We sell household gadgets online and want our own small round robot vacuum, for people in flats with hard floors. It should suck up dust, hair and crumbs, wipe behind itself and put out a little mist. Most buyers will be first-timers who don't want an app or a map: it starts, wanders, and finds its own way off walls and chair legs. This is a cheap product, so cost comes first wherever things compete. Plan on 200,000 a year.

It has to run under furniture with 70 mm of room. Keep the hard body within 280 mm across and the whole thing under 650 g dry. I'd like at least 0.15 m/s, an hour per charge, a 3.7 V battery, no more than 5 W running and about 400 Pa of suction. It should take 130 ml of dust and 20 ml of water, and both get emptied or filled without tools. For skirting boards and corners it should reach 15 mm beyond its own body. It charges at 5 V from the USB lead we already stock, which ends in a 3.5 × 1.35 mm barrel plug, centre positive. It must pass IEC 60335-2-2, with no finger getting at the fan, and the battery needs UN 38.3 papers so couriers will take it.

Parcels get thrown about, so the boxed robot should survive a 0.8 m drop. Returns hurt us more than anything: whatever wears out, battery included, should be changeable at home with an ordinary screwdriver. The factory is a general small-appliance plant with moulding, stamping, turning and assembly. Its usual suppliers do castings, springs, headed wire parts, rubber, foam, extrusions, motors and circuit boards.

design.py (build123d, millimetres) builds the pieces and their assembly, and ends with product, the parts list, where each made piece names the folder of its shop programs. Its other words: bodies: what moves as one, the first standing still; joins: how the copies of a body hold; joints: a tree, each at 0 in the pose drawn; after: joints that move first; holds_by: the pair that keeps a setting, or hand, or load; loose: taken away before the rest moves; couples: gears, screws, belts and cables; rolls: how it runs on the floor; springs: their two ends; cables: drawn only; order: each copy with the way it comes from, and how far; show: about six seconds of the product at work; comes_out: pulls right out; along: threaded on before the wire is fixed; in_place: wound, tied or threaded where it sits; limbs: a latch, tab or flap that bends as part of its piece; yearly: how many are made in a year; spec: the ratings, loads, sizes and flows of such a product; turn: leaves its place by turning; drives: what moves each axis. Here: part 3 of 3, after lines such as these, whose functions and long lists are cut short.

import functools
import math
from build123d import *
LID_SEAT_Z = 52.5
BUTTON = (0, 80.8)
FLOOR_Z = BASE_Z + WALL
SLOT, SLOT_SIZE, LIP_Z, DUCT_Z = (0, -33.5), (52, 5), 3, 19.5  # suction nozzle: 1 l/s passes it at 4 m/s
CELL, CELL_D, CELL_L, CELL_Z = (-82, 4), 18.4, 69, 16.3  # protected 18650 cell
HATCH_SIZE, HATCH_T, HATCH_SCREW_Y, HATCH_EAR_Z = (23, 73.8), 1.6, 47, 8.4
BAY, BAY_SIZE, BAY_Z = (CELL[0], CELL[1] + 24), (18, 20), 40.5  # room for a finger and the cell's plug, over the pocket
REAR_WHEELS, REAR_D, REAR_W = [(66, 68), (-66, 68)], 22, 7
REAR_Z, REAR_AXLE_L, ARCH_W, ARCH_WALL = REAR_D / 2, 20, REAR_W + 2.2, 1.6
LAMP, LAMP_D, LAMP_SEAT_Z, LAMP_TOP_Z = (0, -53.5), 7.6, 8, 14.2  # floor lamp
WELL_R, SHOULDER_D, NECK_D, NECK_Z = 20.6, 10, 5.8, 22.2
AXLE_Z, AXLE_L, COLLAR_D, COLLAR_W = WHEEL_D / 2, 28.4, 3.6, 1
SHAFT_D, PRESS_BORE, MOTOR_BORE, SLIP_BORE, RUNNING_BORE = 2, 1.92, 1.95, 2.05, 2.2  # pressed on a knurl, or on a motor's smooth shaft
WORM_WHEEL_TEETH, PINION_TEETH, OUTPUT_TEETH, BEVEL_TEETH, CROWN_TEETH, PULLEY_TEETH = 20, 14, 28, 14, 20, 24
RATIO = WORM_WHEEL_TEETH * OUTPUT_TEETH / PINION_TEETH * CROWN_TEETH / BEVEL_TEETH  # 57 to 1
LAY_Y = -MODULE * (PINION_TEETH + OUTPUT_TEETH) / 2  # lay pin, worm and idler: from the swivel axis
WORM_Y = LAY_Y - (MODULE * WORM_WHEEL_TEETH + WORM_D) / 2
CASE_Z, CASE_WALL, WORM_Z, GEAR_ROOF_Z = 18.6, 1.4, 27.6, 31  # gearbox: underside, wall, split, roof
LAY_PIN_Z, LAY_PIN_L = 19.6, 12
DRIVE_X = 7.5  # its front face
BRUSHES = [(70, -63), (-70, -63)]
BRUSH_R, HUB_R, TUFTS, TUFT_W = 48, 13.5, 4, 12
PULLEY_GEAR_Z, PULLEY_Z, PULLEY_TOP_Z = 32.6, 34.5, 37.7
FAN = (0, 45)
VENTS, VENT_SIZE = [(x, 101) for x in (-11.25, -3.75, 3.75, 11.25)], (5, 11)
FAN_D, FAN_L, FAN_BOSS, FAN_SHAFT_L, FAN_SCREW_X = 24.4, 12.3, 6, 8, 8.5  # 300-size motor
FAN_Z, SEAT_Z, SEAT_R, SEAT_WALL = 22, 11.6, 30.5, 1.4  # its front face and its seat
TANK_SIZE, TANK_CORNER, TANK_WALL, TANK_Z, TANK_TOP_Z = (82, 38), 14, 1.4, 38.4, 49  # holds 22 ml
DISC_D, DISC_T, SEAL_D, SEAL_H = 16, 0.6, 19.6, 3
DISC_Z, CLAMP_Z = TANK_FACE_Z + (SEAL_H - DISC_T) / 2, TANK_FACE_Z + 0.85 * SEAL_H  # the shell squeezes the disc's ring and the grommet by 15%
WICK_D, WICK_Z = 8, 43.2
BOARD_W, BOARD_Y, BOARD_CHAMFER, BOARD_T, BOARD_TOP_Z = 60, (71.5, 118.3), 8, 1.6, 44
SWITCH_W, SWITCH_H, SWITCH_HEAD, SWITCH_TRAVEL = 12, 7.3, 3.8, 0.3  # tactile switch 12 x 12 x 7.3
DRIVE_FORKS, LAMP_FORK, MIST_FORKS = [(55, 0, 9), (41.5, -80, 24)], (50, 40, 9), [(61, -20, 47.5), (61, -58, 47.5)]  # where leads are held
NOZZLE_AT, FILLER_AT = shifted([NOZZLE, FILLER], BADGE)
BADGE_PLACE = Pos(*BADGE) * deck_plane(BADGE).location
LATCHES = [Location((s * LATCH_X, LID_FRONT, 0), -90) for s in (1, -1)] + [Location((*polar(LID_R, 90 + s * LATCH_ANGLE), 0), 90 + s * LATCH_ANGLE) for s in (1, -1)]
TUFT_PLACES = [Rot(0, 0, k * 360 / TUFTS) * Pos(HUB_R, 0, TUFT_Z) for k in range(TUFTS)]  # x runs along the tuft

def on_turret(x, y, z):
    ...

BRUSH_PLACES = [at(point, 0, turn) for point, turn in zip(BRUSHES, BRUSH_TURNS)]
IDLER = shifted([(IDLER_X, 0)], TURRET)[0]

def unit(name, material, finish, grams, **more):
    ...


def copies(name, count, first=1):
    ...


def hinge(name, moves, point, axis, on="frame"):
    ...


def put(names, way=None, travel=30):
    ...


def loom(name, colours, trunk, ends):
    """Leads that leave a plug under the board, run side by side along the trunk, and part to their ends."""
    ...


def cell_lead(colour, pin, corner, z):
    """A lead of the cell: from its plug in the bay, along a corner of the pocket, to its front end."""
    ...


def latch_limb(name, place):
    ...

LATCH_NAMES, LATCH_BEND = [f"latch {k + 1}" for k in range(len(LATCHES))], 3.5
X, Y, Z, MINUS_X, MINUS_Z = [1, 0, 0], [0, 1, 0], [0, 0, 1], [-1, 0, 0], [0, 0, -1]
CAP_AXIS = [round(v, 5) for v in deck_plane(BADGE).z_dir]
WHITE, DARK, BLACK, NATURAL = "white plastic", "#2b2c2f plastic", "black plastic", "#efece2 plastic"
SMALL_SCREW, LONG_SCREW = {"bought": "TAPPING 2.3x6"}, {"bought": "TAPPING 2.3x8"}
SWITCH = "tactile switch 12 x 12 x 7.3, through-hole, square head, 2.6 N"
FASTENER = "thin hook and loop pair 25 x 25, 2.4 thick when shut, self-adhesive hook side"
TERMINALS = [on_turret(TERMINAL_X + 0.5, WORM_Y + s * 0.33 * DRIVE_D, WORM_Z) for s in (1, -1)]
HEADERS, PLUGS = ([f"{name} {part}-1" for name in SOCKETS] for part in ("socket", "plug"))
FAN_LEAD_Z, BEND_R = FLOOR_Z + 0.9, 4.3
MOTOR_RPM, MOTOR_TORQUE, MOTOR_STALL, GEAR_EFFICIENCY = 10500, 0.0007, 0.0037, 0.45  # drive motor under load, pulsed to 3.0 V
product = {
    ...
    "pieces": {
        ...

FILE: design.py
        "Switch": unit(SWITCH, "PA6", BLACK, 1),
        "Switch plunger": unit(SWITCH, "acetal (POM)", "yellow plastic", 0.14),
        "Charging socket": unit("DC-002 power jack for a 3.5 x 1.35 barrel plug, 1 A", "PBT", BLACK, 0.57),
        "Drive socket": unit("JST PH header B2B-PH-K, 2 pins, 2 A", "PA6", NATURAL, 0.12),
        "Drive plug": unit("JST PH plug PHR-2 with crimped contacts, 2 A", "PA6", NATURAL, 0.12),
        "Mist socket": unit("Molex PicoBlade header 53047, 2 pins, 1 A 125 V", "PA6", NATURAL, 0.05),
        "Mist plug": unit("Molex PicoBlade plug 51021 with crimped contacts, 2 pins, 1 A 125 V", "PA6", NATURAL, 0.04),
        "Lamp socket": unit("JST ZH header B2B-ZR, 2 pins, 1 A", "PA6", NATURAL, 0.06),
        "Lamp plug": unit("JST ZH plug ZHR-2 with crimped contacts, 1 A", "PA6", NATURAL, 0.05),
        "Fan socket": unit("JST XH header B2B-XH-A, 2 pins, 3 A", "PA6", NATURAL, 0.22),
        "Fan plug": unit("JST XH plug XHP-2 with crimped contacts, 3 A", "PA6", NATURAL, 0.27),
        "Cell socket": unit("JST PH header B3B-PH-K, 3 pins, 2 A", "PA6", NATURAL, 0.17),
        "Cell plug": unit("JST PH plug PHR-3 with crimped contacts, 2 A", "PA6", NATURAL, 0.17),
        "Cell": unit("lithium-ion cell 18650, 3.7 V 1500 mAh, with protection board, thermistor and leads", "steel", "#8a6fb8 plastic", 42),
        "Floor lamp": {"bought": "LED 5", "finish": "#9a6cf0 plastic"},
        "Hook patch": unit(FASTENER, "fabric", "white fabric", 0.25),
        "Loop patch": unit(FASTENER, "fabric", "white fabric", 0.2),
        "Lay pin": {"bought": f"ISO2338 {SHAFT_D}x{LAY_PIN_L}"},
        "Rear axle": {"bought": f"ISO2338 {SHAFT_D}x{REAR_AXLE_L}"},
        "Shell screw": {"bought": "TAPPING 2.6x8"},
        "Band screw": {"bought": "TAPPING 2.6x8"},
        "Brush screw": {**LONG_SCREW, "finish": "blackened steel"},  # the hexagon carries the torque, not the screw
        "Gear case screw": LONG_SCREW,
        "Board screw": LONG_SCREW,
        "Motor screw": {"bought": "ISO7045 M2x4"},  # set with locking varnish
        **{f"{name} screw": SMALL_SCREW for name in ("Turret", "Gear cover", "Scraper", "Seat", "Blower", "Tank", "Hatch")},
    },
    "bodies": {
        "frame": ["Base-1"],
        "turret": ["Turret-1", "Turret cover-1", *copies("Turret screw", 2)],
        "wheelset": ["Drive axle-1", "Crown wheel-1", *copies("Drive wheel", 2), *copies("Tyre", 2)],
        "swivel shaft": ["Swivel shaft-1", "Bevel pinion-1", "Output gear-1", "Pulley gear-1"],
        "worm wheel": ["Worm wheel-1"],
        "drive rotor": ["Drive rotor-1", "Worm-1"],
        "idler": ["Idler gear-1"],
        "left brush": ["Brush pulley-1", "Brush hub-1", "Brush screw-1", *copies("Tuft", TUFTS)],
        "right brush": ["Brush pulley-2", "Brush hub-2", "Brush screw-2", *copies("Tuft", TUFTS, TUFTS + 1)],
        "impeller": ["Fan rotor-1", "Impeller-1"],
        "left rear wheel": ["Rear wheel-1"],
        "right rear wheel": ["Rear wheel-2"],
        "button": ["Switch plunger-1", "Button-1"],
        "lid": ["Lid-1"],
        "cap": ["Badge cap-1"],
    },
    "joins": [
        *[[name, "Drive axle-1", "press"] for name in ("Crown wheel-1", "Drive wheel-1", "Drive wheel-2")],
        *[[f"Tyre-{k}", f"Drive wheel-{k}", "press"] for k in (1, 2)],  # stretched on over the lugs
        *[[name, "Swivel shaft-1", "press"] for name in ("Bevel pinion-1", "Output gear-1", "Pulley gear-1")],
        ["Worm-1", "Drive rotor-1", "press"], ["Impeller-1", "Fan rotor-1", "press"],
        ["Idler pin-1", "Gear cover-1", "press"],
        *[[f"Tuft-{k + 1}", f"Brush hub-{k // TUFTS + 1}", "press"] for k in range(2 * TUFTS)],  # its anchor wire bites into the hole's wall
        *[[f"Rear axle-{k}", "Base-1", "snap"] for k in (1, 2)],
        ["Drive capacitor-1", "Drive motor-1", "solder"], ["Fan capacitor-1", "Fan motor-1", "solder"],
        ["Filter ring-1", "Dust bin-1", "press"], ["Inlet gasket-1", "Blower cover-1", "glue"], ["Cell pad-1", "Base-1", "glue"], ["Mop pad-1", "Base-1", "glue"],
        ["Dust bin-1", "Top shell-1", "rests"],  # the lid holds it down; it lifts out for emptying
        ["Tank top-1", "Tank-1", "weld"], ["Filler grommet-1", "Tank top-1", "press"],
        ["Button-1", "Switch plunger-1", "press"],
        *[[name, "Board-1", "solder"] for name in ("Switch-1", "Charging socket-1", *HEADERS)],
        *[[plug, header, "press"] for plug, header in zip(PLUGS, HEADERS)], ["Cell plug-2", "Cell socket-2", "press"], ["Cell socket-2", "Base-1", "glue"],
        ["Lamp window-1", "Base-1", "glue"], ["Floor lamp-1", "Lamp window-1", "glue"],
        *[[f"Hook patch-{k}", "Base-1", "glue"] for k in (1, 2)],
        *[[f"Loop patch-{k}", "Cloth-1", "sew"] for k in (1, 2)],
    ],
    "joints": [
        hinge("swivel", "turret", on_turret(0, 0, CASE_Z), Z),  # tyre grip holds it; when the tyres slip, the pinion turns it
        hinge("drive wheels", "wheelset", on_turret(0, 0, AXLE_Z), X, "turret"),
        hinge("swivel shaft", "swivel shaft", on_turret(0, 0, NECK_Z), Z),
        hinge("worm wheel", "worm wheel", on_turret(0, LAY_Y, WORM_Z), Z),
        hinge("drive rotor", "drive rotor", on_turret(DRIVE_X, WORM_Y, WORM_Z), X),
        hinge("idler", "idler", (*IDLER, PULLEY_Z), Z),
        hinge("left brush", "left brush", (*BRUSHES[0], PULLEY_Z), Z),
        hinge("right brush", "right brush", (*BRUSHES[1], PULLEY_Z), Z),
        hinge("impeller", "impeller", (*FAN, FAN_Z), Z),
        hinge("left rear wheel", "left rear wheel", (*REAR_WHEELS[0], REAR_Z), X),
        hinge("right rear wheel", "right rear wheel", (*REAR_WHEELS[1], REAR_Z), X),
        {"name": "button", "type": "slide", "on": "frame", "moves": "button", "at": [*BUTTON, BOARD_TOP_Z + SWITCH_H], "axis": MINUS_Z, "range": [0, SWITCH_TRAVEL], "holds_by": ["Switch plunger-1", "Switch-1"]},
        {"name": "lid", "type": "slide", "on": "frame", "moves": "lid", "at": [0, 0, LID_SEAT_Z], "axis": Z, "range": [0, 40], "comes_out": True, "holds_by": "hand", "after": {name: LATCH_BEND for name in LATCH_NAMES}},
        {"name": "cap", "type": "slide", "on": "frame", "moves": "cap", "at": list(BADGE_PLACE.position), "axis": CAP_AXIS, "range": [0, 25], "loose": True},
    ],
    "limbs": [latch_limb(name, place) for name, place in zip(LATCH_NAMES, LATCHES)],
    # Power runs from the drive rotor to the wheels; the couples are counted back from the wheels
    "couples": [
        {"follows": "swivel shaft", "drive": "drive wheels", "ratio": -CROWN_TEETH / BEVEL_TEETH, "between": ["Bevel pinion-1", "Crown wheel-1"]},
        {"follows": "worm wheel", "drive": "swivel shaft", "ratio": -OUTPUT_TEETH / PINION_TEETH, "between": ["Worm wheel-1", "Output gear-1"]},
        {"follows": "drive rotor", "drive": "worm wheel", "ratio": -WORM_WHEEL_TEETH, "between": ["Worm-1", "Worm wheel-1"]},
        {"follows": "idler", "drive": "swivel shaft", "ratio": -1, "between": ["Idler gear-1", "Pulley gear-1"]},
        {"follows": "left brush", "drive": "swivel shaft", "between": ["Brush pulley-1", "Pulley gear-1"], "belt": "Long belt-1"},
        {"follows": "right brush", "drive": "idler", "between": ["Brush pulley-2", "Idler gear-1"], "belt": "Short belt-1"},
    ],
    "drives": [
        {"joint": "drive wheels", "by": ["Drive motor-1", "Drive rotor-1"], "rated": round(MOTOR_TORQUE * RATIO * GEAR_EFFICIENCY, 3), "peak": round(MOTOR_STALL * RATIO * GEAR_EFFICIENCY, 3),
         "speed": round(6 * MOTOR_RPM / RATIO)},
        {"joint": "impeller", "by": ["Fan motor-1", "Fan rotor-1"], "rated": 0.0012, "peak": 0.005, "speed": 6 * 9000},
    ],
    "rolls": {"along": [0, -1, 0], "wheels": [["drive wheels", "Tyre-1", "Tyre-2"], ["left rear wheel", "Rear wheel-1"], ["right rear wheel", "Rear wheel-2"]], "driven_by": "drive wheels"},
    "springs": [{"copy": "Wick spring-1", "from": ["frame", [*NOZZLE_AT, TANK_Z + TANK_WALL]], "to": ["frame", [*NOZZLE_AT, WICK_Z]]}],

    # Rails: VBUS, 5 V 0.5 A from the charging socket, past the fuse F3 and the clamp diode D6, feeds the charger U1 only; VBAT, 3.7 V 1 A (1.3 A with mist) from the cell, feeds the rest.
    # Cell: plus, thermistor and minus on BT1's socket. Drive motor, 0.43 A at 3.0 V (2.3 stalled, until F1 trips), which takes 0.35 A from the cell: F1, Q1, J3. Fan motor, 0.6 A (2 stalled): F2, Q2, J6.
    # Mist disc, 0.3 A: Q3 and the tapped coil L1, J4. Floor lamp, 15 mA: Q4, J5. The motors start one after the other; a stalled one trips its fuse.
    # Black leads, and the fan's yellow one, are minus. Seen from above, the swivel shaft then turns clockwise and the impeller anticlockwise.
    # The button SW1 goes to the controller U2, which works all four transistors: it is the only stop. There is no brake, encoder or sensor.
    # U2 reads the cell's voltage and pulses the drive motor to 3.0 V, and fan and mist disc to what they take at 3.7 V. Each motor has a freewheel diode on the board.
    # Each lead from the base has a loop of slack, so the shell can lie on its back behind it, with all headers open to a finger.
    # The cell has a plug of its own in the bay over its pocket: it is connected last, and changed through the hatch.
    "cables": [
        *loom("Drive", ("black", "white"), [(44, 84, 30), (70, 80, 31), (94, 58, 31), (104, 30, 28), (96, 12, 22), (83, 17, 17), (77, 31, 13), (66, 36, 10), (57, 24, 9), DRIVE_FORKS[0], (54, -32, 11), (42, -58, 17), DRIVE_FORKS[1]],
              [[(40.8, -88, 26.5), (39.3, -94.3, 27.6), TERMINALS[0], MINUS_X], [(42.3, -93, 26), (42, -102, 27.3), (39.9, -107.8, 27.6), TERMINALS[1], MINUS_X]]),
        *loom("Mist", ("red", "black"), [(40, 92, 35), (54, 83, 42), (61, 58, 46), *MIST_FORKS, (59, -75, 48.5), (47, -84, 51.3)],
              [[(38, NOZZLE_AT[1] + y + 1, DISC_Z + 0.4), (NOZZLE_AT[0] + SEAL_D / 2, NOZZLE_AT[1] + y, DISC_Z + 0.4), MINUS_X] for y in (0.5, -0.5)]),
        *loom("Lamp", ("black", "blue"), [(39, 100, 29), (48, 90, 24), (62, 87, 21), (80, 79, 18), (88, 62, 15), (80, 48, 12), (67, 48, 10), (56, 51, 9.5), (50.8, 47, 9), LAMP_FORK, (50, 0, 8), (48, -30, 9), (40, -47, 11), (28, -54, 18)],
              [[(x + 7, LAMP[1] - k * 1.4, 25), (x + 2, LAMP[1] - k * 0.6, 23.6), (x, LAMP[1], LAMP_TOP_Z + 5), MINUS_Z] for k, x in enumerate((1.25, -1.25))]),
        *loom("Fan", ("yellow", "green"), [(-43, 93, 27), (-62, 87, 24), (-82, 78, 20), (-89, 65, 18), (-80, 55, 18), (-66, 48, 14), (-54, 45.5, 9), (-46, FAN[1], FAN_LEAD_Z), (-38, FAN[1], FAN_LEAD_Z), (-28, FAN[1], FAN_LEAD_Z)],
              [[(-0.33 * FAN_D, FAN[1], FAN_LEAD_Z), X], [(-14, 41, FAN_LEAD_Z), (0, 37, FAN_LEAD_Z), (0.33 * FAN_D, FAN[1] - 1.2, FAN_LEAD_Z), Y]]),
        *loom("Cell", ("red", "white", "black"), [(-44, 85, 33), (-66, 81, 37), (-90, 66, 40), (-104, 42, 42), (-105, 14, 44), (-95, 2, 46), (-84, 9, 47.5)],
              [[(BAY[0] + x, BAY[1] - 7, BAY_Z + 8), (BAY[0] + x, BAY[1] - 1.6, BAY_Z + 6.6), (BAY[0] + x, BAY[1], BAY_Z + 3), MINUS_Z] for x in (-2, 0, 2)]),
        cell_lead("red", -2, -7.6, 25), cell_lead("white", 0, 7, 24.2), cell_lead("black", 2, 8.4, 25.4),
    ],
    "order": [
        {"group": "wheelset", "steps": [put("Drive axle-1"), put("Crown wheel-1", X), put("Drive wheel-1", X), put("Drive wheel-2", MINUS_X), put("Tyre-1", X), put("Tyre-2", MINUS_X)]},
        {"group": "pinion", "steps": [put("Swivel shaft-1"), put("Bevel pinion-1", MINUS_Z)]},
        {"group": "motor", "steps": [put(["Drive motor-1", "Drive rotor-1"]), put("Worm-1", MINUS_X), put("Drive capacitor-1", X)]},
        # Both gears are pressed on while the turret is still open, with an anvil on the shaft's lower end.
        {"group": "gearbox", "steps": [put("Gear case-1"), put("Lay pin-1", Z), put("Turret-1", MINUS_Z), put("@pinion", MINUS_Z, 40), put("Output gear-1", Z), put("Worm wheel-1", Z), put("@motor", Z),
                                       put("Gear cover-1", Z), put(copies("Gear cover screw", 2), Z), put("Pulley gear-1", Z), put("Idler gear-1", Z), put("Idler pin-1", Z),
                                       put("@wheelset", MINUS_Z), put("Turret cover-1", MINUS_Z), put(copies("Turret screw", 2), MINUS_Z)]},
        *[{"group": f"brush {k + 1}", "steps": [put(f"Brush hub-{k + 1}"), *[put(f"Tuft-{k * TUFTS + n + 1}", [round(v, 4) for v in (place * root).x_axis.direction], 12) for n, root in enumerate(TUFT_PLACES)]]}
          for k, place in enumerate(BRUSH_PLACES)],
        *[{"group": f"rear wheel {k}", "steps": [put(f"Rear wheel-{k}"), put(f"Rear axle-{k}", X)]} for k in (1, 2)],
        {"group": "fan", "steps": [put(["Fan motor-1", "Fan rotor-1"]), put("Fan capacitor-1", MINUS_Z), put("Fan seat-1", Z), put(copies("Motor screw", 2), Z), put("Impeller-1", Z)]},  # pressed against the motor's rear boss
        {"group": "board", "steps": [put("Board-1"), put(["Switch-1", "Switch plunger-1"], Z), put("Charging socket-1", Z), put(HEADERS, MINUS_Z), put("Button-1", Z)]},
        {"group": "mister", "steps": [put("Tank-1"), put("Tank top-1", Z), put("Wick spring-1", Z), put("Wick foot-1", Z), put("Wick-1", Z), put(["Disc seal-1", "Mist disc-1"], Z), put("Filler grommet-1", Z)]},
        {"group": "top", "steps": [put("Top shell-1"), put("@board", MINUS_Z, 50), put(copies("Board screw", 3), MINUS_Z, 40), put("@mister", MINUS_Z, 50), put(copies("Tank screw", 4), MINUS_Z, 45),
                                   put(PLUGS, MINUS_Z, 40)]},  # last, with the shell on its back behind the finished base
        {"group": "bin", "steps": [put("Dust bin-1"), put("Filter-1", Z), put("Filter ring-1", Z)]},
        {"group": "cloth", "steps": [put("Cloth-1"), put(["Loop patch-1", "Hook patch-1"], Z), put(["Loop patch-2", "Hook patch-2"], Z)]},
        put("Base-1"), put("Lamp window-1", Z, 40), put("Floor lamp-1", Z, 40), put("Cell socket-2", MINUS_Z, 45),
        put("@gearbox", Z, 45), put(copies("Gear case screw", 3), Z),
        put(copies("Brush pulley", 2), Z, 40), {"put": ["Long belt-1", "Short belt-1"], "in_place": "wound"},  # the belts are stretched over the flanges
        put("@rear wheel 1", MINUS_Z), put("@rear wheel 2", MINUS_Z),
        put("Scraper-1", Z, 40), put("Scraper clamp-1", Z, 40), put(copies("Scraper screw", 3), Z, 40),
        put("@fan", Z, 40), put(copies("Seat screw", 2), MINUS_Z), put("Blower cover-1", Z), put(copies("Blower screw", 4), Z), put("Inlet gasket-1", Z),
        put("@top", Z, 50), put("Front band-1", Z, 50), put(copies("Shell screw", 6) + copies("Band screw", 4), MINUS_Z, 45),
        put("Cell pad-1", MINUS_Z), put("Cell plug-2", MINUS_Z, 45), put("Cell-1", MINUS_Z),
        {"put": ["Battery hatch-1"], "turn": {"at": [CELL[0], CELL[1] - HATCH_SIZE[1] / 2, FLOOR_Z], "axis": X, "angle": -8}, "path": [[0, 2, -0.3], [0, 0, -20]]}, put("Hatch screw-1", MINUS_Z),
        put("@brush 1", MINUS_Z), put("@brush 2", MINUS_Z), put(copies("Brush screw", 2), MINUS_Z),
        put("@bin", Z, 50), put("Lid-1", Z), put("Badge cap-1", CAP_AXIS), put("Mop pad-1", MINUS_Z), put("@cloth", MINUS_Z),
    ],
    "show": [
        {"move": {"button": SWITCH_TRAVEL}, "seconds": 0.3},
        {"move": {"button": 0}, "light": True, "seconds": 0.3},
        {"move": {"drive wheels": 1440, "impeller": 5400}, "seconds": 2, "steady": True},
        {"move": {"swivel": 360, "drive wheels": 1700, "impeller": 9000}, "seconds": 1.4, "steady": True},
        {"move": {"drive wheels": 2400, "impeller": 11700}, "seconds": 1, "steady": True},
        {"move": {name: LATCH_BEND for name in LATCH_NAMES}, "seconds": 0.1},
        {"move": {"lid": 40, "cap": 25}, "seconds": 0.9},
    ],
    "spec": {
        "size": [250, 250, 60],
        "grams": 570,
        "volts": 3.7, "watts": 5, "run_hours": 1,
        "flows": [{"of": "air", "bar": 0.004, "in": [*SLOT, FLOOR_Z], "out": [*VENTS[1], FLOOR_Z], "bore": 3}],
    },
}
